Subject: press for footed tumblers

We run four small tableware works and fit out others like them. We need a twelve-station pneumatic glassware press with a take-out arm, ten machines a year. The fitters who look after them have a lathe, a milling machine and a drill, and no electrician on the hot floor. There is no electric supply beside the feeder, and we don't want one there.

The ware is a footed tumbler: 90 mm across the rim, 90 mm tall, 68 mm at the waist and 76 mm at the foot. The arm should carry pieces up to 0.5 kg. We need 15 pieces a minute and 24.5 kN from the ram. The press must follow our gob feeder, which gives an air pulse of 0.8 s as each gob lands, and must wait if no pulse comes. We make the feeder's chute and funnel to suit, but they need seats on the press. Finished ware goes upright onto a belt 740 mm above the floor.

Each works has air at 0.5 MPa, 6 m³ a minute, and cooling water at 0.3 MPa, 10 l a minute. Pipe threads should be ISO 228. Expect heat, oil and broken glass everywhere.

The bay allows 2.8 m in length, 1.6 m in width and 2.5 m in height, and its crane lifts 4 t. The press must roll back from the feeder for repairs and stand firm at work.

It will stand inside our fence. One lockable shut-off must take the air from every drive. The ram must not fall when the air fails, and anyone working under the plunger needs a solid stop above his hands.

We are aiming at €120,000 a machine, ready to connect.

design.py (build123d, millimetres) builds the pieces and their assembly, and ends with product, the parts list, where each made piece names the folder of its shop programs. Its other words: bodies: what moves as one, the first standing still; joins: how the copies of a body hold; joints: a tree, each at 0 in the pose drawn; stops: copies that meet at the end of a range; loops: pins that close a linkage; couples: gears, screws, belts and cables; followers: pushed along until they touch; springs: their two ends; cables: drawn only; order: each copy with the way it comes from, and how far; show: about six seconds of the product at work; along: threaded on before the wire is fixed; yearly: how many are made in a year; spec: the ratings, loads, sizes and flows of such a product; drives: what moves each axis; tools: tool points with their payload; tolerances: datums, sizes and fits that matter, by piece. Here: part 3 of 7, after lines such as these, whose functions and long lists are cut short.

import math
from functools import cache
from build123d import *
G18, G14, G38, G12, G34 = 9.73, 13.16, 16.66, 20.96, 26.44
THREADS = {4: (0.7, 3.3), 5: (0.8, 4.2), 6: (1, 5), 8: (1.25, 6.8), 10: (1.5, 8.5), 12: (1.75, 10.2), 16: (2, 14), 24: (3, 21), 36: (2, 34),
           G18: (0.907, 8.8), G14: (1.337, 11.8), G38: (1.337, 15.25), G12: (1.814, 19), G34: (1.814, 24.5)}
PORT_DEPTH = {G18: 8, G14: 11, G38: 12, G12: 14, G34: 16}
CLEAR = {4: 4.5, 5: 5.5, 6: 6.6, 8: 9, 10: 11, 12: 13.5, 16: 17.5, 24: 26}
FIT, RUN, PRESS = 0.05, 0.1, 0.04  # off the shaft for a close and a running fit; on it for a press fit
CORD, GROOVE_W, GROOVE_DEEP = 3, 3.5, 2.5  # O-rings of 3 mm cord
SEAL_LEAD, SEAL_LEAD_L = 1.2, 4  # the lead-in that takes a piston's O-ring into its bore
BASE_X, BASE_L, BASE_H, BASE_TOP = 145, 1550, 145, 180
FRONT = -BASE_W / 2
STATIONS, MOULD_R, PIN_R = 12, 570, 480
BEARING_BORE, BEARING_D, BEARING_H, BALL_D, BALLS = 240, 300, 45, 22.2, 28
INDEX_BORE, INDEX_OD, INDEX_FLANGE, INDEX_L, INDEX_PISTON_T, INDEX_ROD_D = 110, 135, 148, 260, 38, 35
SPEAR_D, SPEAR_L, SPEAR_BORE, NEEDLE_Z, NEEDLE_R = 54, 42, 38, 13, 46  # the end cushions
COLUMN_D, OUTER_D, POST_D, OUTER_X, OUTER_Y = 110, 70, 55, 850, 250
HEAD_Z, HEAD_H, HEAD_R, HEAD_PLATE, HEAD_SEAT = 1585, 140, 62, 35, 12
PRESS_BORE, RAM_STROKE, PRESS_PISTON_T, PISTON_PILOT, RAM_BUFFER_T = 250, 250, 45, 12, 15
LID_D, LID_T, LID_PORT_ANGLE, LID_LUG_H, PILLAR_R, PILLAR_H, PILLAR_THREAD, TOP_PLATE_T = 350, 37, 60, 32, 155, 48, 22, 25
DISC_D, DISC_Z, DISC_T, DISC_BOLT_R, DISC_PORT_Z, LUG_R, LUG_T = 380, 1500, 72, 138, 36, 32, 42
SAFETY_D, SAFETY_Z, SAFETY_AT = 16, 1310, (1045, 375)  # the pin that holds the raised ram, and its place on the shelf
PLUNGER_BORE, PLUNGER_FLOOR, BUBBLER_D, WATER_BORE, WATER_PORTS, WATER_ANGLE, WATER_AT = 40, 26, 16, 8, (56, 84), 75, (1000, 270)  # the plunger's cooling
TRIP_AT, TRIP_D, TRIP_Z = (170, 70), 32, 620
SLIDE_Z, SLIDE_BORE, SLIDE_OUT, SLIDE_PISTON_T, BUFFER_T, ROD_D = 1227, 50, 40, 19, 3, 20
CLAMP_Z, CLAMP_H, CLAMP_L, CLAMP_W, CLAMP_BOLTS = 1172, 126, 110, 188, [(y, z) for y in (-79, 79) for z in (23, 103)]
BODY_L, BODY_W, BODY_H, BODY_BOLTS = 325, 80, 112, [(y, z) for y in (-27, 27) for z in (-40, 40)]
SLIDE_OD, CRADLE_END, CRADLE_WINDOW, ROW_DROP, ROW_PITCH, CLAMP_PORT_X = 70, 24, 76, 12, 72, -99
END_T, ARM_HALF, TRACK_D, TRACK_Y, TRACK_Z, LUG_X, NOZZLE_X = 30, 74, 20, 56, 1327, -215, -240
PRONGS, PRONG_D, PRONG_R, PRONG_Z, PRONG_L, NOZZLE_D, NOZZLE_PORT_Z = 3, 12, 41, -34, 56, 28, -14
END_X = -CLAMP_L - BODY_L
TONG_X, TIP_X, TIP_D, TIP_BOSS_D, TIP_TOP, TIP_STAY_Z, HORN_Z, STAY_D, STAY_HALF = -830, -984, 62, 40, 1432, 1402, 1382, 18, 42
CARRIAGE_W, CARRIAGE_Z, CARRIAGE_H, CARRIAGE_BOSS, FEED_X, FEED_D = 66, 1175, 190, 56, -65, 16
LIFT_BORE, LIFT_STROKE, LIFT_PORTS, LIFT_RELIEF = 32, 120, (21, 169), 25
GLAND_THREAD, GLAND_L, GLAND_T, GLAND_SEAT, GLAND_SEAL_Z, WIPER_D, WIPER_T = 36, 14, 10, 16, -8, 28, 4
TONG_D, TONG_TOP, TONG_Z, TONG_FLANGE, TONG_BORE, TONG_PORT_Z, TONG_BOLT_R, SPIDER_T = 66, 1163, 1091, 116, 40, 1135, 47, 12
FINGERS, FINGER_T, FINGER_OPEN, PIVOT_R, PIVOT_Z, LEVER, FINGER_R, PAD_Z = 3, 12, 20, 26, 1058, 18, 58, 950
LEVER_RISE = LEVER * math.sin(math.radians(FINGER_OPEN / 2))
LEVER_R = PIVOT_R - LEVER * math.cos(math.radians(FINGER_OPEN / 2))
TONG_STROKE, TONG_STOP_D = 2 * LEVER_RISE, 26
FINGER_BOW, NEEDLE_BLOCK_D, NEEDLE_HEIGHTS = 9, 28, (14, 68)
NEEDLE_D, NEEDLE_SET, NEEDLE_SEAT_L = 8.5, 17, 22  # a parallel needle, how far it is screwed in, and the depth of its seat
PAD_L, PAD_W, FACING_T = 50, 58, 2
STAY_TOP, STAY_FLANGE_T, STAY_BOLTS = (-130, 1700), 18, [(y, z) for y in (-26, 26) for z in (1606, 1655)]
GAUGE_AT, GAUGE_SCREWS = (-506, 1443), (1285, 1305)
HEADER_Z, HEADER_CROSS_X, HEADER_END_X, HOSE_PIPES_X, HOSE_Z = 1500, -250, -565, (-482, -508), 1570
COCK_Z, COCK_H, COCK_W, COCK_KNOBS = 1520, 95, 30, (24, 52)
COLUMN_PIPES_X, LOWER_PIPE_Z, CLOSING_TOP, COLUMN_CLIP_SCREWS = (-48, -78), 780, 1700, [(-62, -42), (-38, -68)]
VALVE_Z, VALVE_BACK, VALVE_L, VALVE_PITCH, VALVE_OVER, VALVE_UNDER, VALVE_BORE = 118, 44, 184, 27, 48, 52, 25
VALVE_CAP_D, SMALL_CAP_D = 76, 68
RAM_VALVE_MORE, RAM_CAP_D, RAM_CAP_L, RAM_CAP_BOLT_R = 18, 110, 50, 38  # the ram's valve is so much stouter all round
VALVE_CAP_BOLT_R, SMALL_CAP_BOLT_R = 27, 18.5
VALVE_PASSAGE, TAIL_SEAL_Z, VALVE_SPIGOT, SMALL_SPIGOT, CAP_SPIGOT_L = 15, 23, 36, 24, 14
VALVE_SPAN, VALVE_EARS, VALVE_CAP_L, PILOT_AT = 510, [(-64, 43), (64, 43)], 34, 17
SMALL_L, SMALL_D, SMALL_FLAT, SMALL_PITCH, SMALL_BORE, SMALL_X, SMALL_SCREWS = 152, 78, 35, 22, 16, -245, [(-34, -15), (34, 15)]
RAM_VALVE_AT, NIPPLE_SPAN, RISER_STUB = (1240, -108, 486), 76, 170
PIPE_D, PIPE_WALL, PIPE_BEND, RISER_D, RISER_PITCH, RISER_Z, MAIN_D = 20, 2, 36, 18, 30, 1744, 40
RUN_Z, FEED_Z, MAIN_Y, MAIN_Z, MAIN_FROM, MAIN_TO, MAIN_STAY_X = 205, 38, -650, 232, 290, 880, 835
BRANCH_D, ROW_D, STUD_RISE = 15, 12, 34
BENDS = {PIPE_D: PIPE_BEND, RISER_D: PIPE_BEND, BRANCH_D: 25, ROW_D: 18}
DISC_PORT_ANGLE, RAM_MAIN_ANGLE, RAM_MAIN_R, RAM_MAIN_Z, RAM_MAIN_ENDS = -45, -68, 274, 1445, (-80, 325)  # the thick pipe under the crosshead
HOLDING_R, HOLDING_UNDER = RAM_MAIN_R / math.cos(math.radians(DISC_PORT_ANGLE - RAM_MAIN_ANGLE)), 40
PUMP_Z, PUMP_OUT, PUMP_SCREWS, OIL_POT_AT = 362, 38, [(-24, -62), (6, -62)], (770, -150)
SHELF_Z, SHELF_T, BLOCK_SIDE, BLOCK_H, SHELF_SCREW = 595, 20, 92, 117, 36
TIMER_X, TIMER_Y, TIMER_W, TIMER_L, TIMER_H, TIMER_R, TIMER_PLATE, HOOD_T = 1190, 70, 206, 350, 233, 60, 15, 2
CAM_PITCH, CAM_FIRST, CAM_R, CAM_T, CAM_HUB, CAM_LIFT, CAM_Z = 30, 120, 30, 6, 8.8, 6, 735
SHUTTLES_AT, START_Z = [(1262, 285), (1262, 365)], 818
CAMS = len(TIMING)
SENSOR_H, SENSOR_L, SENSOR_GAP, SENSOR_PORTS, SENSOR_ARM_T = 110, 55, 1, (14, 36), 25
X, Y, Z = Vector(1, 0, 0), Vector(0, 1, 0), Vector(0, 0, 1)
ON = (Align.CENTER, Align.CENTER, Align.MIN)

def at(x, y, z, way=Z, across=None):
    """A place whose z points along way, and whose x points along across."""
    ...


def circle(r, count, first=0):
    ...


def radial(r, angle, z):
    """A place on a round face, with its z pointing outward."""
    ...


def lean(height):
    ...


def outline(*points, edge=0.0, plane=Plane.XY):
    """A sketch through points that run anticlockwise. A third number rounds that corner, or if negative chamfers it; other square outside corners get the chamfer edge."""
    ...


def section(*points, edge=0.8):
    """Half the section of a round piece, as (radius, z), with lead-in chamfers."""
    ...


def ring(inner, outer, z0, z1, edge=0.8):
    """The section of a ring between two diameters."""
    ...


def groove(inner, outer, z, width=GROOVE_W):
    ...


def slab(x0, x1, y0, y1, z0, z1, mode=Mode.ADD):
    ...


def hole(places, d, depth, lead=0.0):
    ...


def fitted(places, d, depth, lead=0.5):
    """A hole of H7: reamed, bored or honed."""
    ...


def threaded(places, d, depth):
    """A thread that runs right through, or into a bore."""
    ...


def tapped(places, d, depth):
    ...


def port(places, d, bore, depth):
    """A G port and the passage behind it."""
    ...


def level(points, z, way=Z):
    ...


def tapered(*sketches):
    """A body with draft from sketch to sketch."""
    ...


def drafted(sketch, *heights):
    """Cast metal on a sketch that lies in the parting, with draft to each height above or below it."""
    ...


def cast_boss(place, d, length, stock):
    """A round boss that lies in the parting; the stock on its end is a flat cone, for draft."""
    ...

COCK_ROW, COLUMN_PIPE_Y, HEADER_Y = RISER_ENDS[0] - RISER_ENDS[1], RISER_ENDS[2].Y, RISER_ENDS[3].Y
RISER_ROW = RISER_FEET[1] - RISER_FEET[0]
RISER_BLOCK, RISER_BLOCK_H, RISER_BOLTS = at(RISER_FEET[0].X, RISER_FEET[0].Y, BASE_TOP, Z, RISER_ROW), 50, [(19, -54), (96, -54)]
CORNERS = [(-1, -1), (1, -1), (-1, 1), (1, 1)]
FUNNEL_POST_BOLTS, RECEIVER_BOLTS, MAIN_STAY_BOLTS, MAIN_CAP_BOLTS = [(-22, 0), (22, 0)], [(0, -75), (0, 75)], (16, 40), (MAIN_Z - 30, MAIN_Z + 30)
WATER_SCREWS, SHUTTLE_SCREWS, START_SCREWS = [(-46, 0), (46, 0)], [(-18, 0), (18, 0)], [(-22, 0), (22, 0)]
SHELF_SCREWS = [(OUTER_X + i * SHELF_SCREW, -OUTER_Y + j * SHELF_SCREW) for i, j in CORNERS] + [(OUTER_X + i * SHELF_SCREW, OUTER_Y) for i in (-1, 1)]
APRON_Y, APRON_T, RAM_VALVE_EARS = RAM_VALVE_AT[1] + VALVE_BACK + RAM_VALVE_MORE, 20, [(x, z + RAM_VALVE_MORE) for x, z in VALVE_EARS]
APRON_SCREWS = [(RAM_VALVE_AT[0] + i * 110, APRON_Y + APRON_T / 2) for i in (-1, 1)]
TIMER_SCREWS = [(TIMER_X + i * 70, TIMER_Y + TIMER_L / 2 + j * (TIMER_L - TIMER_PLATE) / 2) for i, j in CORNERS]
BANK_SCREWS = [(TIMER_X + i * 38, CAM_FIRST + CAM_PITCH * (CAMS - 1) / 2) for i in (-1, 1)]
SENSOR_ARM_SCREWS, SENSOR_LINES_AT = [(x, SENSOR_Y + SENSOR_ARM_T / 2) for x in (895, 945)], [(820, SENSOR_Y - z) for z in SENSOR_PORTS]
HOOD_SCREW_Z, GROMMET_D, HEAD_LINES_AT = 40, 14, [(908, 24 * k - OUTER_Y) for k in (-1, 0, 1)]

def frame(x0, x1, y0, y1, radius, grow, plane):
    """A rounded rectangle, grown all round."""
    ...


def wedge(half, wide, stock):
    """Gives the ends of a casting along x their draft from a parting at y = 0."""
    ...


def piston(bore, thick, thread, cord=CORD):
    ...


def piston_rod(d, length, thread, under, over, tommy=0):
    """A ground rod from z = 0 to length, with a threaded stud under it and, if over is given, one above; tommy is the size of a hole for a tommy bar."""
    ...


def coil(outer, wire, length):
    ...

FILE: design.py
# ---------------------------------------------------------------- take-out


def make_arm_clamp():
    """On the column's axis; it also closes the slide cylinder."""
    half, axis = CLAMP_W / 2, SLIDE_Z - CLAMP_Z
    with BuildPart() as clamp:
        extrude(outline((-1, -half), (-1, half), (-36, half, 6), (-84, BODY_W / 2, 11), (-CLAMP_L, BODY_W / 2), (-CLAMP_L, -BODY_W / 2), (-84, -BODY_W / 2, 11), (-36, -half, 6)), CLAMP_H)
        Cylinder((COLUMN_D - RUN) / 2, CLAMP_H, align=ON, mode=Mode.SUBTRACT)
        tapped([at(-1, y, z, X) for y, z in CLAMP_BOLTS], 12, 22)
        hole([at(-CLAMP_L, y, axis + z, -X) for y, z in BODY_BOLTS], CLEAR[8], CLAMP_L - 30)
        hole([at(-30, y, axis + z, X) for y, z in BODY_BOLTS], 15, 35)
        port([at(CLAMP_PORT_X, -BODY_W / 2, axis - ROW_DROP, -Y)], G18, 7, BODY_W / 2 + 4)
        hole([at(-CLAMP_L, 0, axis - ROW_DROP, -X)], 6, CLAMP_L + CLAMP_PORT_X)
        tapped(level(COLUMN_CLIP_SCREWS, 0, -Z), 6, 11)
    return clamp.part


def make_clamp_cap():
    with BuildPart() as cap:
        with BuildSketch():
            Circle(75)
            Rectangle(150, 132, mode=Mode.INTERSECT)
            Rectangle(50, CLAMP_W)
            with Locations((1, 0)):
                Rectangle(100, 200, align=(Align.MIN, Align.CENTER), mode=Mode.INTERSECT)
            Circle((COLUMN_D - RUN) / 2, mode=Mode.SUBTRACT)
        extrude(amount=CLAMP_H)
        hole([at(25, y, z, X) for y, z in CLAMP_BOLTS], CLEAR[12], 25)
    return cap.part


SLIDE_SOLE = CLAMP_Z - SLIDE_Z
LUG_SCREWS = [(-9, 47), (9, 47)]


def make_slide_body():
    """The cradle round the slide's barrel; x = 0 at the clamp."""
    top, half = SLIDE_SOLE + BODY_H, BODY_W / 2
    with BuildPart() as body:
        slab(-BODY_L, 0, -half, half, SLIDE_SOLE, top)
        with BuildSketch(Plane.XZ):
            with Locations((-BODY_L / 2, 0)):
                RectangleRounded(BODY_L - 2 * CRADLE_END, CRADLE_WINDOW, 12)
        extrude(amount=half, both=True, mode=Mode.SUBTRACT)
        fitted([at(0, 0, 0, X), at(-BODY_L, 0, 0, -X)], SLIDE_OD, CRADLE_END + 12)
        tapped([at(x, y, z, X * way) for x, way in ((0, 1), (-BODY_L, -1)) for y, z in BODY_BOLTS], 8, 18)
        tapped([at(LUG_X + CLAMP_L + x, side * half, z, Y * side) for side in (-1, 1) for x, z in LUG_SCREWS], 6, 15)
        threaded([(SMALL_X + CLAMP_L + x, y, top) for x, y in SMALL_SCREWS], 6, top - CRADLE_WINDOW / 2)
        tapped([at(NOZZLE_X + CLAMP_L, 0, SLIDE_SOLE, -Z)], G18, PORT_DEPTH[G18] + 2)
    return body.part


def make_slide_barrel():
    """A honed tube between the clamp and the end plate."""
    r, bore, far = (SLIDE_OD - RUN) / 2, SLIDE_BORE / 2, BODY_L - GROOVE_DEEP
    with BuildPart() as barrel:
        revolve(section((bore + 4, 0, 0), (r, 0), (r, BODY_L), (bore + 4, BODY_L, 0), (bore + 4, far), (bore, far, -SEAL_LEAD), (bore, GROOVE_DEEP, -SEAL_LEAD), (bore + 4, GROOVE_DEEP)), Axis.Z)
    return barrel.part


def make_cooling_nozzle():
    """The boss into which the three prongs are brazed; they blow dry air over the opener and the hinges. z = 0 under the cradle."""
    r, foot = NOZZLE_D / 2, PRONG_Z - 12
    with BuildPart() as boss:
        revolve(section((0, foot), (r, foot, 4), (r, 0), (G18 / 2, 0), (G18 / 2, PORT_DEPTH[G18]), (0, PORT_DEPTH[G18])), Axis.Z)
        groove(8.2, 10, 1, 2)
        hole([(0, 0, PORT_DEPTH[G18])], 5, PORT_DEPTH[G18] - PRONG_Z + 7)
        port([radial(r, -90, NOZZLE_PORT_Z)], G18, 4, r)
        sockets = [radial(r, 90 + 360 * k / PRONGS, PRONG_Z) for k in range(PRONGS)]
        hole(sockets, PRONG_D + RUN, r)
    return boss.part


def make_column_clip():
    """Steadies the opener's two pipes from the arm clamp; x and y as the machine's."""
    left, right, front = min(COLUMN_PIPES_X) - 16, max(COLUMN_PIPES_X) + 22, COLUMN_PIPE_Y - 10
    with BuildPart() as clip:
        with BuildSketch():
            add(outline((left, front, 3), (right, front, 3), (right, -58, 6), (-56, -28, 6), (-76, -28, 6), (left, -90, 6)))
            with Locations(*[(x, COLUMN_PIPE_Y - 10) for x in COLUMN_PIPES_X]):
                SlotCenterToCenter(20, BRANCH_D + 0.4, rotation=90, mode=Mode.SUBTRACT)
        extrude(amount=8)
        hole(level(COLUMN_CLIP_SCREWS, 8), CLEAR[6], 8)
    return clip.part


def make_end_plate():
    """Lies across x: its own z runs along the arm, outward, and its y up."""
    track, top = TRACK_Z - SLIDE_Z, CARRIAGE_Z + CARRIAGE_H - SLIDE_Z
    with BuildPart() as plate:
        extrude(outline((-40, SLIDE_SOLE, 4), (40, SLIDE_SOLE, 4), (40, 20, 20), (ARM_HALF, 50, 6), (ARM_HALF, top, 6), (-ARM_HALF, top, 6), (-ARM_HALF, 50, 6), (-40, 20, 20)), END_T)
        tapped([(0, 0, END_T)], GLAND_THREAD, GLAND_SEAT)
        hole([(0, 0, END_T)], 34, END_T)
        hole(level(BODY_BOLTS, END_T), CLEAR[8], END_T)
        hole(level(BODY_BOLTS, END_T), 15, 9)
        fitted([(side * TRACK_Y, track, END_T) for side in (-1, 1)], TRACK_D, END_T)
        threaded([at(side * TRACK_Y, top, END_T / 2, Y) for side in (-1, 1)], 8, top - track)
        port([at(40, -ROW_DROP, 8, X)], G18, 5, 40)
        tapped([at(ARM_HALF, z - SLIDE_Z, END_T / 2, X) for z in GAUGE_SCREWS], 5, 12)
    return plate.part


def make_rod_lug():
    """Holds a guide rod's inner end; y = 0 on the slide body's side."""
    track, y = TRACK_Z - SLIDE_Z, BODY_W / 2 - TRACK_Y
    with BuildPart() as lug:
        extrude(outline((-12, 24), (0, 24), (0, track + 20, 4), (2 * y, track + 20, 10), (2 * y, track - 20, 10), (-12, 60, 12), plane=Plane.YZ.offset(-18)), 36)
        fitted([at(18, y, track, X)], TRACK_D, 36)
        hole([at(x, -12, z, -Y) for x, z in LUG_SCREWS], CLEAR[6], 12)
    return lug.part


TRACK_FROM, TRACK_TO = TIP_X - TIP_BOSS_D / 2, LUG_X + 18


def make_track_rod():
    with BuildPart() as bar:
        revolve(ring(0, TRACK_D - FIT, 0, TRACK_TO - TRACK_FROM, 1), Axis.Z)
    return bar.part


def tip_casting(stock=0):
    """A round boss with a domed top, side bosses for the rods and the stays, and a horn for spare hoses; z = 0 at the rods."""
    r, top = TIP_D / 2, TIP_TOP - TRACK_Z
    crown = [(11, top + stock), (0, top + stock + 1)] if stock else [(0, top)]
    with BuildPart() as boss:
        revolve(section((0, -35), (r, -34, 5), (r, top - 20, 20), (12, top), *crown, edge=0), Axis.Z)
        for side in (-1, 1):
            cast_boss(at(0, 0, 0, Y * side), TIP_BOSS_D, ARM_HALF, stock)
            cast_boss(at(0, 0, TIP_STAY_Z - TRACK_Z, Y * side), 34, STAY_HALF, stock)
        add(at(0, 0, HORN_Z - TRACK_Z, -X) * Solid.revolve(section((0, 0), (18, 0), (16, 44), (5, 68, 3), (0, 68), edge=0).face(), 360, Axis.Z))
    return boss.part


def make_tip_block():
    """Joins the guide rods' far ends and hangs from the stays."""
    with BuildPart() as block:
        add(tip_casting())
        fitted([at(TIP_BOSS_D / 2, side * TRACK_Y, 0, X) for side in (-1, 1)], TRACK_D, TIP_BOSS_D, 0)
        threaded([at(0, side * TRACK_Y, -TIP_BOSS_D / 2, -Z) for side in (-1, 1)], 8, TIP_BOSS_D / 2)
        tapped([at(0, side * STAY_HALF, TIP_STAY_Z - TRACK_Z, Y * side) for side in (-1, 1)], 12, 24)
        tapped([(0, 0, TIP_TOP - TRACK_Z)], 8, 16)
    return block.part


STAY_FROM, STAY_TO, EYE_L, EYE_T = Vector(TIP_X, 0, TIP_STAY_Z), Vector(STAY_TOP[0], 0, STAY_TOP[1]), 50, 22
STAY_L = (STAY_TO - STAY_FROM).length - 2 * EYE_L


def make_stay():
    return piston_rod(STAY_D, STAY_L, 12, 22, 22)


def make_stay_bracket():
    """A gusset on the crosshead's nose, with a boss for the stays' eyes; x and z as the machine's."""
    (x, z), face, foot = STAY_TOP, -HEAD_R - STAY_FLANGE_T, HEAD_Z + 4
    with BuildPart() as bracket:
        slab(face, -HEAD_R, -STAY_HALF, STAY_HALF, foot, z + 22)
        extrude(outline((face, foot), (face, z + 22), (x - 43, z + 22, 22), plane=Plane.XZ), 12, both=True)
        rod(at(x, 0, z, Y), 40, -STAY_HALF, STAY_HALF)
        hole([at(-HEAD_R, y, height, X) for y, height in STAY_BOLTS], CLEAR[10], STAY_FLANGE_T)
        tapped([at(x, side * STAY_HALF, z, Y * side) for side in (-1, 1)], 12, 24)
    return bracket.part


COCK_WAYS = [(side * COCK_ROW.length / 2, 0) for side in (1, -1)]
COCK_NEEDLES = [at(x, -COCK_W / 2, z, -Y) for (x, _), z in zip(COCK_WAYS, COCK_KNOBS)]


def needle_seats(places):
    """Each is reamed across a narrower way."""
    tapped(places, G18, PORT_DEPTH[G18])
    fitted(places, NEEDLE_D, NEEDLE_SEAT_L, 0)


def make_cock_body():
    """Hangs between the stays on the tong and lift risers; a needle in each of its two ways slows or stops that motion."""
    with BuildPart() as body:
        with BuildSketch():
            RectangleRounded(COCK_ROW.length + 32, COCK_W, 7)
        extrude(amount=COCK_H)
        port(level(COCK_WAYS, COCK_H), G38, 6, COCK_H / 2 + 1)
        port(level(COCK_WAYS, 0, -Z), G18, 6, COCK_H / 2 + 1)
        needle_seats(COCK_NEEDLES)
    return body.part


def make_gauge_post():
    """x and y as the arm's x and z."""
    x, (gx, gz) = END_X - END_T / 2, GAUGE_AT
    with BuildPart() as post:
        extrude(outline((x - 12, GAUGE_SCREWS[0] - 14, 4), (x + 12, GAUGE_SCREWS[0] - 14, 4), (x + 12, HEADER_Z + 12, 4), (x - 12, HEADER_Z + 12, 4), (x - 12, gz + 20, 6), (gx - 20, gz + 20, 16), (gx - 20, gz - 20, 16), (x - 12, gz - 20, 6)), 8)
        hole([(x, z, 8) for z in GAUGE_SCREWS], CLEAR[5], 8)
        hole([(gx, gz, 8)], 13.5, 8)
        threaded([(x, HEADER_Z, 8)], 6, 8)
    return post.part


def make_slide_piston():
    return piston(SLIDE_BORE, SLIDE_PISTON_T, 12)


SLIDE_PISTON_X = END_X + SLIDE_OUT + BUFFER_T
SLIDE_ROD_L = SLIDE_PISTON_X - TONG_X - CARRIAGE_BOSS


def make_slide_rod():
    return piston_rod(ROD_D, SLIDE_ROD_L, 12, 20, 20, tommy=6)


def carriage_casting(stock=0):
    """A round barrel with two collars, bosses for the three rods and a lug for the feed tube; parted at x = 0."""
    r, track, rod_z = CARRIAGE_W / 2, TRACK_Z - CARRIAGE_Z, SLIDE_Z - CARRIAGE_Z
    with BuildPart() as carriage:
        revolve(section((0, -2 * stock), (r + 9, -2 * stock), (r + 9, 9, 2), (r, 11), (r, 86), (r + 9, 88, 3), (r + 9, 110, 3), (r, 112), (r, CARRIAGE_H + 2 * stock), (0, CARRIAGE_H + 2 * stock), edge=0), Axis.Z)
        if stock:
            add(at(0, 0, CARRIAGE_H / 2, Y, Z) * wedge(CARRIAGE_H / 2, r + 10, stock), mode=Mode.INTERSECT)
        drafted(frame(-TRACK_Y, TRACK_Y, track - 16, track + 16, 4, 0, Plane.YZ), 18, -18)
        with Locations(*[at(0, j * TRACK_Y, track, X * i) for i, j in CORNERS]):
            Cone(21, 21 - lean(r), r, align=ON)
        with Locations(at(0, 0, rod_z, X)):
            Cone(24, 24 - lean(CARRIAGE_BOSS + stock), CARRIAGE_BOSS + stock, align=ON)
        drafted(frame(-19, 19, rod_z - 1, rod_z + 22, 6, 0, Plane.YZ), FEED_X - 15)
    return carriage.part


def make_carriage():
    """Rides on the guide rods, and is the barrel of the lift cylinder."""
    half, track, rod = CARRIAGE_W / 2, TRACK_Z - CARRIAGE_Z, SLIDE_Z - CARRIAGE_Z
    with BuildPart() as carriage:
        add(carriage_casting())
        ends = [at(0, 0, CARRIAGE_H), at(0, 0, 0, -Z)]
        tapped(ends, GLAND_THREAD, GLAND_SEAT)
        hole(ends, THREADS[GLAND_THREAD][1], LIFT_RELIEF)  # the ports open here, clear of the piston's seal
        fitted([(0, 0, CARRIAGE_H - LIFT_RELIEF)], LIFT_BORE, CARRIAGE_H - 2 * LIFT_RELIEF, 0.9)
        fitted([at(half, side * TRACK_Y, track, X) for side in (-1, 1)], TRACK_D + 6, CARRIAGE_W)
        fitted([(FEED_X, 0, rod + 21)], FEED_D, 21)
        tapped([at(CARRIAGE_BOSS, 0, rod, X)], 12, 24)
        port([at(0, -half, LIFT_PORTS[0], -Y), at(-half, 0, LIFT_PORTS[1], -X)], G18, 4, half)
    return carriage.part


LIFT_TOP = CARRIAGE_Z + CARRIAGE_H - GLAND_L - TONG_TOP


def make_lift_rod():
    """With its piston; z = 0 on the tong barrel."""
    r, disc, top = (ROD_D - FIT) / 2, (LIFT_BORE - RUN) / 2, LIFT_TOP
    with BuildPart() as bar:
        revolve(section((0, -16), (6, -16, -1.2), (6, 0), (r, 0), (r, top - 42), (12.5, top - 42), (12.5, top - 30), (disc, top - 30), (disc, top - 12), (10, top - 12), (10, top), (0, top), edge=0.5), Axis.Z)
        groove(9.4, 12.5, -1.75, 3.5)
        groove(LIFT_BORE - 2 * GROOVE_DEEP, LIFT_BORE + 1, top - 21)
        tapped([(0, 0, top)], 8, 14)  # for a bolt that draws and holds it
    return bar.part


TONG_ROOF = TONG_TOP - 22


def make_tong_barrel():
    top, roof = TONG_TOP - TONG_Z, TONG_ROOF - TONG_Z
    with BuildPart() as barrel:
        revolve(section((TONG_BORE / 2, 0), (TONG_FLANGE / 2, 0), (TONG_FLANGE / 2, 8, -2), (TONG_D / 2, 8, 2), (TONG_D / 2, top, -2), (6, top), (6, roof, 0), (TONG_BORE / 2, roof)), Axis.Z)
        threaded(level(circle(TONG_BOLT_R, FINGERS, 90), 8), 6, 8)
        threaded([radial(TONG_D / 2, 180, TONG_PORT_Z - TONG_Z)], G18, TONG_D / 2)
    return barrel.part


FINGER_ANGLES = [-90 + 360 * k / FINGERS for k in range(FINGERS)]


def make_tong_spider():
    """Closes the tong barrel and carries the fingers' pivots."""
    pivot = PIVOT_Z - TONG_Z
    with BuildPart() as spider:
        revolve(section((11, -SPIDER_T, 0), (TONG_FLANGE / 2, -SPIDER_T), (TONG_FLANGE / 2, 0), ((TONG_BORE - RUN) / 2, 0), ((TONG_BORE - RUN) / 2, 3), (18, 3, 0), (18, 2 - SPIDER_T), (11, 2 - SPIDER_T), edge=0.5), Axis.Z)
        with BuildSketch(Plane.XY.offset(-SPIDER_T)):
            with PolarLocations(PIVOT_R + 2, FINGERS, FINGER_ANGLES[0]):
                with Locations((0, -FINGER_T / 2 - 4.2), (0, FINGER_T / 2 + 4.2)):
                    Rectangle(20, 8)
        extrude(amount=pivot + SPIDER_T - 9)
        hole(level(circle(TONG_BOLT_R, FINGERS, 90), 0), CLEAR[6], SPIDER_T)
        fitted([Rot(0, 0, angle) * at(PIVOT_R, 15, pivot, Y) for angle in FINGER_ANGLES], 6, 30, 0)
    return spider.part


def make_tong_piston():
    """Its stem has a groove for the fingers' levers, and a shoulder that lands on the spider when they are open."""
    neck, disc, stop = PIVOT_Z + LEVER_RISE - TONG_ROOF, (TONG_BORE - RUN) / 2, TONG_SPRING_Z + TONG_STROKE - TONG_ROOF
    with BuildPart() as plunger:
        revolve(section((0, neck - 9), (11 - FIT, neck - 9), (11 - FIT, stop), (TONG_STOP_D / 2, stop), (TONG_STOP_D / 2, -24),
                        (disc, -24), (disc, -12), (11, -12), (11, 0), (0, 0), edge=0.5), Axis.Z)
        groove(8, 23, neck, 7.2)
        groove(TONG_BORE - 2 * GROOVE_DEEP, TONG_BORE + 1, -18)
    return plunger.part


TONG_SPRING_Z, TONG_SPRING_D, TONG_SPRING_WIRE = TONG_Z - SPIDER_T + 2, 35, 4
TONG_SPRING_L = TONG_ROOF - 24 - TONG_SPRING_Z


def make_tong_spring():
    return coil(TONG_SPRING_D, TONG_SPRING_WIRE, TONG_SPRING_L)


def make_finger():
    """A bell crank about its pivot: x points away from the tongs' axis, y up."""
    out, tip, pad = FINGER_R - PIVOT_R, Vector(LEVER_R - PIVOT_R, LEVER_RISE), PAD_Z - PIVOT_Z
    belly = out + FINGER_BOW
    with BuildPart() as finger:
        with BuildSketch():
            add(outline((0, -7), (belly - 11, -15, 30), (belly - 6, -58, 50), (out - 7, pad + 27, 10), (out - 7, pad - 14, 4), (out + 7, pad - 14, 6), (out + 7, pad + 8, 10), (belly + 9, -68, 70), (belly + 3, -3, 42), (0, 7)))
            Circle(9)
            with Locations(tip):
                Circle(3.5)
            add(outline((tip.X, tip.Y - 2.2), (0, -3.5), (0, 3.5), (tip.X, tip.Y + 2.2)))
        extrude(amount=FINGER_T / 2, both=True)
        hole([(0, 0, FINGER_T / 2)], 6.1, FINGER_T)
        hole([at(out + 7, pad, 0, X)], CLEAR[5], 14)
    return finger.part


def make_finger_pad():
    """Carries a facing that does not chill the glass; z points away from the ware."""
    with BuildPart() as pad:
        with BuildSketch(Plane.XY.offset(FACING_T)):
            RectangleRounded(PAD_L, PAD_W, 6)
        extrude(amount=12 - FACING_T)
        slab(-30, 30, -FINGER_T / 2 - 0.2, FINGER_T / 2 + 0.2, 9, 12, Mode.SUBTRACT)
        threaded([(0, 0, 9)], 5, 9 - FACING_T)
    return pad.part


FEED_FOOT, FEED_TOP = 1220, 1372


def make_feed_tube():
    """Takes air to the tongs, and keeps the head from turning."""
    length, r = FEED_TOP - FEED_FOOT, (FEED_D - RUN) / 2
    with BuildPart() as tube:
        revolve(section((4, -10, 0), (G14 / 2, -10), (G14 / 2, 0), (r, 0, -0.3), (r, length), (4, length, 0)), Axis.Z)
        groove(11.2, 13.5, -1.5, 3)
        tapped([(0, 0, length)], G18, PORT_DEPTH[G18])
    return tube.part


BLOCK_NEEDLES = [radial(NEEDLE_BLOCK_D / 2, 180, z) for z in NEEDLE_HEIGHTS]


def make_needle_block():
    """Carries the feed tube and two needles that set how fast the tongs work; z = 0 at the outlet, which points to x."""
    r, top = NEEDLE_BLOCK_D / 2, FEED_FOOT - TONG_PORT_Z
    with BuildPart() as block:
        revolve(section((0, -20), (r, -20, 9), (r, top), (0, top)), Axis.Z)
        tapped([(0, 0, top)], G14, PORT_DEPTH[G14])
        hole([(0, 0, top - PORT_DEPTH[G14])], NEEDLE_D - 1, top - PORT_DEPTH[G14] - 1)
        port([radial(r, 0, 0)], G18, 8, r + 5)
        needle_seats(BLOCK_NEEDLES)
    return block.part


# ---------------------------------------------------------------- valves


def valve_casting(stock=0, more=0):
    """Along x; the back, which is bolted down, faces y. With more it is stouter."""
    half, back, waist, flange = VALVE_L / 2, VALVE_BACK + more + stock, 29 + more, 37 + more
    bosses = [(i * VALVE_PITCH, VALVE_OVER + more) for i in (-1, 1)] + [(i * 2 * VALVE_PITCH, -VALVE_UNDER - more) for i in (-1, 0, 1)]
    with BuildPart() as body:
        revolve(outline((-half - 2 * stock, 0), (half + 2 * stock, 0), (half + 2 * stock, flange), (half - 10, flange), (half - 16, waist), (16 - half, waist), (10 - half, flange), (-half - 2 * stock, flange)), Axis.X)
        if stock:
            add(wedge(half, flange + 1, stock), mode=Mode.INTERSECT)
        for x, z in bosses:
            with Locations(at(x, 0, 0, Z * math.copysign(1, z))):
                Cylinder(20, abs(z) + 2 * stock, align=ON)
            if stock:
                for side in (-1, 1):  # draft on the boss's face
                    face = [(0, abs(z) + 2 * stock), (side * 21, abs(z) + stock), (side * 21, abs(z) + 3 * stock), (0, abs(z) + 3 * stock)]
                    extrude(outline(*[(y, math.copysign(h, z)) for y, h in face], plane=Plane.YZ.offset(x)), 20.5, both=True, mode=Mode.SUBTRACT)
        add(tapered(*[frame(14 - half, half - 14, -26, 26, 6, -lean(y), Plane.XZ.offset(-y)) for y in (0, back)]))
        for x, z in VALVE_EARS:
            add(tapered(*[frame(x - 14, x + 14, 0, z + more + 14, 11, -lean(y), Plane.XZ.offset(-y)) for y in (0, back)]))
    return body.part


def valve_body(more, bolt_r, screw):
    """Five ports: supply in the middle below, exhausts beside it, and the two outlets above."""
    ends, over, under = [at(i * VALVE_L / 2, 0, 0, X * i) for i in (-1, 1)], VALVE_OVER + more, VALVE_UNDER + more
    with BuildPart() as body:
        add(valve_casting(more=more))
        fitted(ends[:1], VALVE_BORE, VALVE_L, 0)
        fitted(ends, VALVE_SPIGOT, CAP_SPIGOT_L + 1, 0)
        hole(ends, VALVE_SPIGOT + 2 * GROOVE_DEEP, GROOVE_W)
        tapped([end * Pos(x, y) for end in ends for x, y in circle(bolt_r, 4, 45)], screw, 12.5)
        port([(i * VALVE_PITCH, 0, over) for i in (-1, 1)], G12, VALVE_PASSAGE, over)
        port([at(i * 2 * VALVE_PITCH, 0, -under, -Z) for i in (-1, 0, 1)], G12, VALVE_PASSAGE, under)
        hole([at(x, 0, z + more, -Y) for x, z in VALVE_EARS], CLEAR[10], VALVE_BACK + more)
    return body.part


def make_valve_body():
    return valve_body(0, VALVE_CAP_BOLT_R, 5)


def make_ram_valve_body():
    return valve_body(RAM_VALVE_MORE, RAM_CAP_BOLT_R, 6)


def valve_cap(d, spigot, bore, bolt_r, screw, edge, length=VALVE_CAP_L, passage=4):
    """It stops the spool and takes the pilot air at x. Its spigot centres it and its screws clock it; the tail rod runs in the seal, clear of the metal."""
    outer, inner, tail = (spigot - FIT) / 2, bore / 2 + 0.5, 3.25
    with BuildPart() as cap:
        revolve(section((inner, -CAP_SPIGOT_L), (outer, -CAP_SPIGOT_L, -1), (outer, 0), (d / 2, 0), (d / 2, length, edge), (tail, length, 0), (tail, TAIL_SEAL_Z, 0), (6, TAIL_SEAL_Z), (6, 0, -0.5), (inner, 0)), Axis.Z)
        port([radial(d / 2, 0, PILOT_AT)], G18, passage, d / 2)
        hole(level(circle(bolt_r, 4, 45), length), CLEAR[screw], length)
    return cap.part


def make_valve_cap():
    return valve_cap(VALVE_CAP_D, VALVE_SPIGOT, VALVE_BORE, VALVE_CAP_BOLT_R, 5, -4)


def make_ram_valve_cap():
    return valve_cap(RAM_CAP_D, VALVE_SPIGOT, VALVE_BORE, RAM_CAP_BOLT_R, 6, 9, RAM_CAP_L, 6)


def make_small_valve_cap():
    return valve_cap(SMALL_CAP_D, SMALL_SPIGOT, SMALL_BORE, SMALL_CAP_BOLT_R, 4, 9)


def spool(bore, length, pitch, passage):
    """Three ground lands; it shifts by one port pitch between the caps."""
    half = (length - pitch) / 2
    with BuildPart() as slider:
        revolve(ring(0, bore - 0.03, -half, half, 0.5), Axis.Z)
        for side in (-1, 1):
            groove(bore / 2, bore + 1, side * pitch, pitch + passage)
        fitted([at(0, 0, i * half, Z * i) for i in (-1, 1)], 6, 18)
    return slider.part


def make_spool():
    return spool(VALVE_BORE, VALVE_L, VALVE_PITCH, VALVE_PASSAGE)


def make_small_spool():
    return spool(SMALL_BORE, SMALL_L, SMALL_PITCH, 6)


def make_small_valve_body():
    """Along z: supply and outlets on the flat that faces x, exhausts at -y."""
    ends = [at(0, 0, i * SMALL_L / 2, Z * i) for i in (-1, 1)]
    with BuildPart() as body:
        revolve(ring(SMALL_BORE, SMALL_D, -SMALL_L / 2, SMALL_L / 2), Axis.Z)
        for side in (-1, 1):
            slab(side * (SMALL_FLAT + 10) - 10, side * (SMALL_FLAT + 10) + 10, -40, 40, -SMALL_L, SMALL_L, Mode.SUBTRACT)
            groove(SMALL_BORE - 1, SMALL_SPIGOT, side * (SMALL_L - CAP_SPIGOT_L - 1) / 2, CAP_SPIGOT_L + 1)
        hole(ends, SMALL_SPIGOT + 2 * GROOVE_DEEP, GROOVE_W)
        tapped([end * Pos(x, y) for end in ends for x, y in circle(SMALL_CAP_BOLT_R, 4, 45)], 4, 9)
        port([at(SMALL_FLAT, 0, i * SMALL_PITCH, X) for i in (-1, 0, 1)], G18, 6, SMALL_FLAT)
        hole([radial(SMALL_D / 2, -90, i * 2 * SMALL_PITCH) for i in (-1, 1)], 6, SMALL_D / 2)
        hole([at(SMALL_FLAT, -y, x, X) for x, y in SMALL_SCREWS], CLEAR[6], 2 * SMALL_FLAT)
    return body.part


# ---------------------------------------------------------------- shelf and timer


def make_shelf():
    """x and y as the machine's."""
    near, far = OUTER_Y + 55, TIMER_Y + TIMER_L + 15
    with BuildPart() as shelf:
        with BuildSketch():
            add(outline((795, -near, 15), (925, -near, 15), (1000, APRON_Y, 40), (1385, APRON_Y, 10), (1385, 40, 20), (1310, far, 20), (1060, far, 20), (905, near, 30), (795, near, 15), (720, 190, 30), (720, -190, 30)))
            with Locations((TIMER_X, CAM_FIRST + CAM_PITCH * (CAMS - 1) / 2)):
                RectangleRounded(46, CAM_PITCH * CAMS + 16, 10, mode=Mode.SUBTRACT)  # for the timer's lines
        extrude(amount=SHELF_T)
        hole([(OUTER_X, -OUTER_Y, SHELF_T)], OUTER_D + 1, SHELF_T)
        hole([(OUTER_X, OUTER_Y, SHELF_T)], POST_D + 1, SHELF_T)
        hole(level(SHELF_SCREWS + APRON_SCREWS + TIMER_SCREWS + SENSOR_ARM_SCREWS, SHELF_T), CLEAR[8], SHELF_T)
        threaded(level(BANK_SCREWS, SHELF_T), 8, SHELF_T)
        threaded(level([OIL_POT_AT], SHELF_T), 12, SHELF_T)
        hole(level(HEAD_LINES_AT + SENSOR_LINES_AT, SHELF_T), GROMMET_D, SHELF_T)
        hole(level([SAFETY_AT], SHELF_T), SAFETY_D + 0.5, SHELF_T)
        threaded([Pos(*WATER_AT) * Pos(x, y, SHELF_T) for x, y in WATER_SCREWS], 8, SHELF_T)
        threaded([Pos(*centre) * Pos(x, y, SHELF_T) for centre in SHUTTLES_AT for x, y in SHUTTLE_SCREWS], 5, SHELF_T)
    return shelf.part


def make_shelf_block():
    with BuildPart() as block:
        with BuildSketch():
            RectangleRounded(BLOCK_SIDE, BLOCK_SIDE, 6)
        extrude(amount=-BLOCK_H)
        fitted([(0, 0, 0)], OUTER_D, BLOCK_H)
        tapped([(i * SHELF_SCREW, j * SHELF_SCREW, 0) for i, j in CORNERS], 8, 20)
        threaded([at(0, BLOCK_SIDE / 2, z, Y) for z in (-30, -87)], 12, BLOCK_SIDE / 2)
    return block.part


def make_shelf_collar():
    with BuildPart() as collar:
        revolve(ring(POST_D, BLOCK_SIDE, -60, 0), Axis.Z)
        tapped([(i * SHELF_SCREW, 0, 0) for i in (-1, 1)], 8, 20)
        threaded([radial(BLOCK_SIDE / 2, 90, -30)], 12, BLOCK_SIDE / 2)
    return collar.part

def make_apron():
    """Hangs under the shelf and carries the ram's valve: x along, y up from the valve's axis."""
    top = SHELF_Z - RAM_VALVE_AT[2]
    with BuildPart() as apron:
        extrude(outline((-85, -28, 8), (85, -28, 8), (132, 50, 8), (132, top), (-132, top), (-132, 50, 8)), -APRON_T)
        threaded(level(RAM_VALVE_EARS, 0), 10, APRON_T)
        tapped([at(x - RAM_VALVE_AT[0], top, -APRON_T / 2, Y) for x, _ in APRON_SCREWS], 8, 20)
    return apron.part


def make_sensor_arm():
    """Holds the ram sensor behind the trip rod: x as the machine's, y up from the shelf."""
    with BuildPart() as arm:
        extrude(outline((692, 36, 4), (810, 36, 20), (875, 57, 10), (875, 0), (965, 0), (965, 158, 10), (880, 158, 20), (770, SENSOR_H + 16, 20), (692, SENSOR_H + 16, 4), plane=Plane.XY.offset(-SENSOR_ARM_T / 2)), SENSOR_ARM_T)
        tapped([at(x, 0, 0, -Y) for x, _ in SENSOR_ARM_SCREWS], 8, 20)
        threaded([(MOULD_R + TRIP_AT[0], SENSOR_H, SENSOR_ARM_T / 2)], 12, SENSOR_ARM_T)
    return arm.part


FUNNEL_POST_H, FUNNEL_POST_EYE, FUNNEL_RIB = 360, (4, 305), 20


def funnel_casting(stock=0):
    """A slant-topped plate with a raised rib, which widens to a pad for the bolt; parted at its back."""
    back, foot, (x, y) = Plane.XY.offset(-10), -4, FUNNEL_POST_EYE
    with BuildPart() as post:
        drafted(outline((-38, foot), (38, foot), (38, FUNNEL_POST_H, 8), (-38, FUNNEL_POST_H - 60, 8), plane=back), 20)
        drafted(outline((x - 4, foot + 1), (35, foot + 1), (35, FUNNEL_POST_H - 8, 6), (x - 16, y + 8, 10), (x - 16, y - 16, 8), (x - 4, y - 30, 8), plane=back), FUNNEL_RIB + 10 + stock)
    return post.part


def make_funnel_post():
    """The seat for the feeder's gob funnel, at the station before the press: x along, y up."""
    with BuildPart() as post:
        add(funnel_casting())
        slab(-40, 40, -10, 0, -10, FUNNEL_RIB, Mode.SUBTRACT)
        threaded([(*FUNNEL_POST_EYE, FUNNEL_RIB)], 12, FUNNEL_RIB + 10)
        tapped([at(x, 0, 0, -Y) for x, _ in FUNNEL_POST_BOLTS], 8, 24)
    return post.part


def timer_outline(grow=0):
    half = TIMER_W / 2 + grow
    return outline((-half, 0), (half, 0), (half, TIMER_H + grow, TIMER_R + grow), (-half, TIMER_H + grow, TIMER_R + grow))


def timer_plate(bore):
    with BuildPart() as plate:
        extrude(timer_outline(), TIMER_PLATE)
        fitted([(0, CAM_Z - SHELF_Z - SHELF_T, TIMER_PLATE)], bore, TIMER_PLATE)
        tapped([at(x - TIMER_X, 0, TIMER_PLATE / 2, -Y) for x, _ in TIMER_SCREWS[:2]], 8, 20)
        tapped([at(i * TIMER_W / 2, HOOD_SCREW_Z, TIMER_PLATE / 2, X * i) for i in (-1, 1)], 5, 12)
    return plate.part


def make_timer_front():
    return timer_plate(22)


def make_timer_back():
    with BuildPart() as plate:
        add(timer_plate(25))
        threaded([(i * 45, CAM_Z - SHELF_Z - SHELF_T, TIMER_PLATE) for i in (-1, 1)], 6, TIMER_PLATE)
        threaded([(x, START_Z - SHELF_Z - SHELF_T, TIMER_PLATE) for x, _ in START_SCREWS], 5, TIMER_PLATE)
    return plate.part


def make_timer_hood():
    with BuildPart() as hood:
        extrude(timer_outline(HOOD_T), TIMER_L)
        extrude(timer_outline(), TIMER_L, mode=Mode.SUBTRACT)
        hole([at(i * (TIMER_W / 2 + HOOD_T), HOOD_SCREW_Z, z, X * i) for i in (-1, 1) for z in (TIMER_PLATE / 2, TIMER_L - TIMER_PLATE / 2)], CLEAR[5], HOOD_T)
    return hood.part


CAMSHAFT_L = TIMER_L - 2 * TIMER_PLATE - 1


def make_camshaft():
    with BuildPart() as shaft:
        revolve(section((0, -15), (8 - FIT / 2, -15), (8 - FIT / 2, 0), (10 - FIT / 2, 0, -0.3), (10 - FIT / 2, CAMSHAFT_L), (0, CAMSHAFT_L), edge=0.5), Axis.Z)
        fitted([(0, 0, CAMSHAFT_L)], 10, 22)
        threaded([radial(10, 0, CAMSHAFT_L - 10)], 5, 10)
    return shaft.part


def make_cam(stock=0):
    """An eccentric. Two stand back to back over each valve, and are set round the shaft: one times the working stroke, the other the way back."""
    with BuildPart() as cam:
        with Locations((CAM_LIFT / 2, 0, 0)):
            Cylinder(CAM_R + stock, CAM_T, align=ON)
        Cylinder(18, CAM_T + CAM_HUB, align=ON)
        fitted([at(0, 0, CAM_T + CAM_HUB)], 20, CAM_T + CAM_HUB)
        threaded([radial(18, 0, CAM_T + CAM_HUB / 2)], 5, 18)
    return cam.part


# ---------------------------------------------------------------- pipes


def make_riser_block():
    row = [(k * RISER_ROW.length, 0) for k in range(4)]
    with BuildPart() as block:
        slab(-18, 3 * RISER_ROW.length + 18, -68, 28, 0, RISER_BLOCK_H)
        port(level(row, RISER_BLOCK_H), G38, 10, RISER_BLOCK_H - 11)
        port([at(x, 28, 18, Y) for x, _ in row], G14, 8, 28)
        hole(level(RISER_BOLTS, RISER_BLOCK_H), CLEAR[10], RISER_BLOCK_H)
    return block.part


MAIN_OUT, MAIN_CAP_T = FRONT - MAIN_Y, 30


def main_jaw(*corners):
    """Half of the clamp round the air main: x points out of the base's front, y up."""
    with BuildPart() as jaw:
        extrude(outline(*corners, plane=Plane.XY.offset(-10)), 20)
        with Locations((MAIN_OUT, MAIN_Z)):
            Cylinder(MAIN_D / 2, 20, mode=Mode.SUBTRACT)
    return jaw.part


def make_main_stay():
    face, strap = MAIN_OUT - 1, BASE_TOP + 12
    with BuildPart() as stay:
        add(main_jaw((-54, BASE_TOP), (face, BASE_TOP), (face, MAIN_Z + 40), (MAIN_OUT - 36, MAIN_Z + 40, 10), (MAIN_OUT - 36, strap, 6), (-54, strap, 4)))
        hole([at(-x, strap, 0, Y) for x in MAIN_STAY_BOLTS], CLEAR[8], 12)
        tapped([at(face, z, 0, X) for z in MAIN_CAP_BOLTS], 8, 20)
    return stay.part


def make_main_cap():
    face, back = MAIN_OUT + 1, MAIN_OUT + MAIN_CAP_T
    with BuildPart() as cap:
        add(main_jaw((face, MAIN_Z - 40), (back, MAIN_Z - 40, 3), (back, MAIN_Z + 40, 3), (face, MAIN_Z + 40)))
        hole([at(back, z, 0, X) for z in MAIN_CAP_BOLTS], CLEAR[8], back - face)
    return cap.part


def pipe(name):
    """Steel tube, straight or bent along its route, about the route's first point."""
    points, d = [Vector(p) - Vector(ROUTES[name][0]) for p in ROUTES[name]], TUBES[name]
    with BuildPart() as tube:
        with BuildLine() as path:
            FilletPolyline(*points, radius=BENDS[d]) if len(points) > 2 else Line(*points)
        with BuildSketch(Plane((0, 0, 0), z_dir=points[1])):
            Circle(d / 2)
            Circle(d / 2 - PIPE_WALL, mode=Mode.SUBTRACT)
        sweep(path=path.wire())
    return tube.part


def make_nipple():
    return pipe("Nipple")


def make_rear_pipe():
    return pipe("Rear pipe")


def make_rear_stub():
    return pipe("Rear stub")


def make_front_pipe():
    return pipe("Front pipe")


def make_front_stub():
    return pipe("Front stub")


def make_cross_pipe():
    return pipe("Cross pipe")


def make_feed_pipe():
    return pipe("Feed pipe")


def make_air_main():
    return pipe("Air main")


def make_return_pipe():
    return pipe("Return pipe")


def make_press_pipe():
    return pipe("Press pipe")


def make_ram_main():
    return pipe("Ram main")


def make_dirt_leg():
    return pipe("Dirt leg")


def make_loop_pipe():
    return pipe("Loop pipe")


def make_loop_span():
    return pipe("Loop span")


def make_loop_drop():
    return pipe("Loop drop")


def make_riser_stub():
    return pipe("Riser stub")


def make_riser_pipe():
    return pipe("Riser pipe")


def make_tong_riser():
    return pipe("Tong riser")


def make_lift_riser():
    return pipe("Lift riser")


def make_opener_riser():
    return pipe("Opener riser")


def make_supply_riser():
    return pipe("Supply riser")


def make_header_pipe():
    return pipe("Header pipe")


def make_header_stub():
    return pipe("Header stub")


def make_tong_pipe():
    return pipe("Tong pipe")


def make_lift_pipe():
    return pipe("Lift pipe")


def make_inward_pipe():
    return pipe("Inward pipe")


def make_outward_pipe():
    return pipe("Outward pipe")


def make_row_nipple():
    return pipe("Row nipple")


def make_opening_bend():
    return pipe("Opening bend")


def make_opening_pipe():
    return pipe("Opening pipe")


def make_closing_stub():
    return pipe("Closing stub")


def make_closing_pipe():
    return pipe("Closing pipe")


def make_nozzle_prong():
    return pipe("Nozzle prong")


# ---------------------------------------------------------------- bought parts

ACROSS_FLATS = {8: 13, 10: 16, 12: 18, 16: 24, 24: 36}
BOLT_HEAD, NUT_H = {8: 5.3, 10: 6.4, 12: 7.5, 16: 10, 24: 15}, {12: 10.8, 16: 14.8, 24: 21.5}
CAP_HEAD, SOCKET = {4: 7, 5: 8.5, 6: 10, 8: 13, 10: 16, 12: 18, 16: 24}, {4: 3, 5: 4, 6: 5, 8: 6, 10: 8, 12: 10, 16: 14}


def hexagon(flats, z0, z1, mode=Mode.ADD, place=Location()):
    corners = circle(flats / math.sqrt(3), 6)
    add(place * Solid.extrude(Face(Wire.make_polygon([(x, y, z0) for x, y in corners])), Z * (z1 - z0)), mode=mode)


def rod(place, d, z0, z1, mode=Mode.ADD):
    with Locations(place * Pos(0, 0, z0)):
        Cylinder(d / 2, z1 - z0, align=ON, mode=mode)


HERE = Location()


@cache
def make_cap_screw(d, length):
    with BuildPart() as screw:
        revolve(section((0, -length), (d / 2, -length, -d / 20), (d / 2, 0), (CAP_HEAD[d] / 2, 0), (CAP_HEAD[d] / 2, d, -d / 10), (0, d), edge=0), Axis.Z)
        hexagon(SOCKET[d], d * 0.45, d, Mode.SUBTRACT)
    return screw.part


@cache
def make_sunk_screw(d, length):
    head = 1.12 * d
    with BuildPart() as screw:
        revolve(section((0, -length), (d / 2, -length, -d / 20), (d / 2, d / 2 - head), (head, 0), (0, 0), edge=0), Axis.Z)
        hexagon({6: 4, 10: 6, 12: 8}[d], -0.4 * d, 0, Mode.SUBTRACT)
    return screw.part


@cache
def make_bolt(d, length):
    with BuildPart() as bolt:
        revolve(section((0, -length), (d / 2, -length, -0.6), (d / 2, 0), (0, 0), edge=0), Axis.Z)
        hexagon(ACROSS_FLATS[d], 0, BOLT_HEAD[d])
    return bolt.part


@cache
def make_set_screw(d, length):
    with BuildPart() as screw:
        revolve(section((0, -length), (d / 2, -length, -d / 20), (d / 2, 0), (0, 0), edge=0), Axis.Z)
        hexagon(d / 2, -min(0.65 * d, length / 2), 0, Mode.SUBTRACT)
    return screw.part


@cache
def make_nut(d):
    with BuildPart() as nut:
        hexagon(ACROSS_FLATS[d], 0, NUT_H[d])
        rod(HERE, d, 0, NUT_H[d], Mode.SUBTRACT)
    return nut.part


@cache
def make_lock_nut(d):
    with BuildPart() as nut:
        hexagon(ACROSS_FLATS[d], 0, 0.8 * d)
        rod(HERE, 1.3 * d, 0, d)
        rod(HERE, d, 0, d, Mode.SUBTRACT)
    return nut.part


@cache
def make_sleeve(bore, d, length, edge=0):
    """A washer, a shim or a plain bush."""
    with BuildPart() as sleeve:
        revolve(ring(bore, d, 0, length, edge), Axis.Z)
    return sleeve.part


@cache
def make_dowel(d, length):
    with BuildPart() as dowel:
        revolve(ring(0, d, 0, length, d / 10), Axis.Z)
    return dowel.part


@cache
def make_o_ring(bore, cord=CORD):
    with BuildPart() as seal:
        Torus((bore + cord) / 2, cord / 2)
    return seal.part


def make_tail_seal():
    """The heel is at z = 0, and the lip faces the pressure."""
    with BuildPart() as seal:
        revolve(section((3.1, 0), (6.03, 0), (6.03, 4), (5, 4), (4.5, 2), (3.8, 4), (2.8, 3.5), edge=0), Axis.Z)
    return seal.part


def make_gland_wiper():
    with BuildPart() as wiper:
        revolve(section((11, 0), (WIPER_D / 2 + 0.03, 0), (WIPER_D / 2 + 0.03, WIPER_T), (12, WIPER_T), (ROD_D / 2 - 0.2, WIPER_T + 1.5), (ROD_D / 2 - 0.2, WIPER_T + 0.5), (11, 2), edge=0), Axis.Z)
    return wiper.part


def make_ram_buffer():
    """z = 0 on the adjuster's tip, and points down."""
    with BuildPart() as buffer:
        revolve(section((0, -18), (5, -18), (5, 0), (32, 0), (32, RAM_BUFFER_T, -1), (0, RAM_BUFFER_T), edge=0), Axis.Z)
    return buffer.part


def make_grease_nipple():
    with BuildPart() as nipple:
        revolve(section((0, -5), (3, -5), (3, 0), (2.2, 0), (2.2, 6), (3.2, 7.5), (2, 10), (0, 10), edge=0), Axis.Z)
        hexagon(7, 0, 3)
    return nipple.part


def make_safety_pin():
    with BuildPart() as pin:
        revolve(section((0, -100), (SAFETY_D / 2, -100, -1), (SAFETY_D / 2, 0), (12, 0), (12, 6), (9, 10), (9, 24), (16, 30), (16, 36, -1), (4, 36), (4, 42), (0, 42), edge=0), Axis.Z)
    return pin.part


def make_pad_facing():
    with BuildPart() as facing:
        with BuildSketch():
            RectangleRounded(PAD_L, PAD_W, 6)
        extrude(amount=FACING_T)
    return facing.part


def make_pillar():
    with BuildPart() as pillar:
        hexagon(24, 0, PILLAR_H)
        rod(HERE, 12, -LID_T - PILLAR_THREAD, 0)
        hole([(0, 0, PILLAR_H)], 12, 22)
    return pillar.part


def make_eye_bolt():
    with BuildPart() as eye:
        rod(HERE, 8, -13, 0)
        rod(HERE, 20, 0, 6)
        with Locations(at(0, 0, 18, X)):
            Torus(14, 4)
    return eye.part


def make_stay_eye():
    """The eye is at the origin, and the stay screws in from z."""
    with BuildPart() as eye:
        rod(at(0, 0, 0, X), 34, -EYE_T / 2, EYE_T / 2)
        rod(HERE, 21, 10, EYE_L)
        hole([at(EYE_T / 2, 0, 0, X)], 12.2, EYE_T)
        hole([(0, 0, EYE_L)], 12, 28)
    return eye.part


WASHER_T = (BEARING_H - 0.55 * BALL_D) / 2
BALL_R = (BEARING_BORE + BEARING_D) / 4


def make_bearing_washer(bore):
    with BuildPart() as washer:
        revolve(ring(bore, BEARING_D, 0, WASHER_T, 1), Axis.Z)
        with Locations((0, 0, BEARING_H / 2 + 0.02 * BALL_D - 0.02)):
            Torus(BALL_R, 0.52 * BALL_D, mode=Mode.SUBTRACT)
    return washer.part


def make_bearing_balls():
    with BuildPart() as balls:
        revolve(ring(2 * BALL_R - 26, 2 * BALL_R + 26, -3.5, 3.5, 0), Axis.Z)
        with PolarLocations(BALL_R, BALLS):
            Sphere(BALL_D / 2)
    return balls.part


PORT_FLATS, NUT_FLATS = {G18: 14, G14: 19, G38: 22, G12: 27, G34: 32}, {8: 14, 12: 22, 15: 27, 18: 32, 20: 36, 32: 50, 40: 60}  # compression fittings, after ISO 8434-1


def gland_nut(place, tube):
    """A compression end: the tube goes in to one diameter from the place."""
    rod(place, tube * 1.25, 0, tube)
    hexagon(NUT_FLATS[tube], tube * 0.95, tube * 1.65, place=place)


def tube_socket(place, tube):
    rod(place, tube, tube, tube * 1.65, Mode.SUBTRACT)
    rod(place, tube * 0.6, -tube * 0.3, tube, Mode.SUBTRACT)


def handwheel(place, height, d):
    rod(place, 18, 0, height * 0.6)
    hexagon(20, height * 0.3, height * 0.45, place=place)
    rod(place, 8, 0, height)
    rod(place, d, height - 7, height)


@cache
def make_fitting(thread, tube, rise=0, ways=((0, 0, 1),), wheel=None):
    """A male compression fitting: straight, or an elbow or tee whose arms leave at the height rise; with wheel, a throttle whose handwheel points that way."""
    arms = [at(0, 0, rise, way) for way in ways]
    with BuildPart() as fitting:
        rod(HERE, thread, 1 - PORT_DEPTH[thread], 0)
        hexagon(PORT_FLATS[thread], 0, thread * 0.35)
        if rise:
            rod(HERE, max(thread * 0.95, tube * 1.1), 0, rise)
            with Locations((0, 0, rise)):
                Sphere(tube * 0.8)
        for arm in arms:
            gland_nut(arm, tube)
        if wheel:
            handwheel(at(0, 0, rise, wheel), 76, 46 if tube == PIPE_D else 28)
        rod(HERE, min(thread, tube) * 0.55, -PORT_DEPTH[thread], rise + 1, Mode.SUBTRACT)
        for arm in arms:
            tube_socket(arm, tube)
    return fitting.part


def make_needle_elbow():
    """Sets a cylinder's speed both ways, or the air for the cooling nozzle."""
    with BuildPart() as elbow:
        add(make_fitting(G18, LINE_D, ELBOW_RISE, ((1, 0, 0),)))
        rod(HERE, 6, ELBOW_RISE + 5, ELBOW_RISE + 20)
        rod(HERE, 12, ELBOW_RISE + 16, ELBOW_RISE + 22)
    return elbow.part


def make_cushion_needle():
    """Set by its screw; a check valve in it lets the air back in for the next stroke."""
    seat = NEEDLE_R - 6 - INDEX_FLANGE / 2
    with BuildPart() as needle:
        revolve(section((0, seat - 4), (1, seat - 4), (2, seat + 1), (3, seat + 2), (3, -10), (G14 / 2, -10), (G14 / 2, 0), (3, 0), (3, 18), (0, 18), edge=0), Axis.Z)
        hexagon(17, 0, 7)
        hexagon(10, 7, 12)
    return needle.part


def make_silencer():
    with BuildPart() as silencer:
        rod(HERE, G12, -10, 0)
        hexagon(24, 0, 8)
        rod(HERE, 13, -10, 8, Mode.SUBTRACT)
    return silencer.part


def socket_start(tube, *others):
    """How far from the middle of a socket fitting a tube ends."""
    return max([tube, *[0.8 * other for other in others]])


def sockets(*arms, body=None):
    """The arms of a socket fitting, each a way and a tube, with their beads and bores; body adds what lies between them."""
    tubes = [tube for _, tube in arms]
    laid = [(at(0, 0, 0, way), tube, socket_start(tube, *tubes)) for way, tube in arms]
    with BuildPart() as fitting:
        add(body) if body else Sphere(max(tubes) / 2 + 4.2)
        for arm, tube, start in laid:
            rod(arm, tube + 7, 0, start + 0.65 * tube)
            rod(arm, tube + 11, start + 0.35 * tube, start + 0.65 * tube)
        for arm, tube, start in laid:
            rod(arm, tube, start, start + 0.65 * tube, Mode.SUBTRACT)
            rod(arm, 0.6 * tube, 0, start, Mode.SUBTRACT)
        Sphere(0.36 * max(tubes), mode=Mode.SUBTRACT)
    return fitting.part


def make_elbow(tube, other=None):
    return sockets((Z, tube), (X, other or tube))


def make_union(tube, other=None):
    with BuildPart() as nut:
        hexagon(tube + 17, -0.4 * tube, 0.4 * tube)
    return sockets((Z, tube), (-Z, other or tube), body=nut.part)


def make_line_valve(tube, height, wheel):
    """A globe valve in a straight run, with its spindle along x."""
    with BuildPart() as globe:
        Sphere(1.1 * tube)
        handwheel(at(0, 0, 0, X), height, wheel)
    return sockets((Z, tube), (-Z, tube), body=globe.part)


def make_pipe_cap():
    with BuildPart() as cap:
        revolve(section((0, MAIN_D - 8), (MAIN_D / 2 + 4, MAIN_D - 8, 7), (MAIN_D / 2 + 4, 1.65 * MAIN_D), (MAIN_D / 2, 1.65 * MAIN_D), (MAIN_D / 2, MAIN_D), (0, MAIN_D), edge=0), Axis.Z)
    return cap.part


def make_drain_cock():
    with BuildPart() as cock:
        rod(HERE, 28, -46, 0)
        hexagon(32, -8, 8)
        rod(at(0, 0, -28, X), 12, 0, 26)
        slab(22, 28, -4, 4, -44, -12)
    return sockets((Z, PIPE_D), body=cock.part)


def make_ram_tee():
    """Along x, with a G3/4 stud upward."""
    rise = DISC_Z + DISC_PORT_Z - HOLDING_UNDER - RAM_MAIN_Z
    with BuildPart() as tee:
        add(sockets((X, MAIN_D), (-X, MAIN_D)))
        rod(HERE, 32, 17, rise)
        rod(HERE, G34, rise, rise + 15)
        rod(HERE, 16, 0, rise + 15, Mode.SUBTRACT)
    return tee.part


def make_pipe_ring():
    """z = 0 on the gauge post; the pipe runs along x."""
    reach = -HEADER_Y - ARM_HALF - 8
    with BuildPart() as clip:
        rod(HERE, 6, -7, 0)
        hexagon(10, 0, reach)
        rod(at(0, 0, reach, X), RISER_D + 6, -8, 8)
        rod(at(0, 0, reach, X), RISER_D, -8, 8, Mode.SUBTRACT)
    return clip.part


def make_feed_tee():
    """A tee with a strainer in its upright branch."""
    arms = [at(0, 0, 0, X), at(0, 0, 0, -X), Pos(0, 0, ROUTES["Feed pipe"][0][2] - FEED_Z - PIPE_D)]
    with BuildPart() as tee:
        Sphere(16)
        rod(HERE, 24, 0, 100)
        revolve(section((0, 28), (19, 28), (28, 40), (28, 58), (19, 72), (0, 72), edge=0), Axis.Z)
        for arm in arms:
            gland_nut(arm, PIPE_D)
        rod(HERE, 11, 0, 100, Mode.SUBTRACT)
        for arm in arms:
            tube_socket(arm, PIPE_D)
    return tee.part


def make_reducer():
    """z = 0 at the air main's end."""
    arms = [Pos(0, 0, -MAIN_D), at(0, 0, PIPE_D - 50, -Z)]
    with BuildPart() as reducer:
        for arm, tube in zip(arms, (MAIN_D, PIPE_D)):
            gland_nut(arm, tube)
        rod(HERE, 12, -50, 0, Mode.SUBTRACT)
        for arm, tube in zip(arms, (MAIN_D, PIPE_D)):
            rod(arm, tube, tube, tube * 1.65, Mode.SUBTRACT)
    return reducer.part
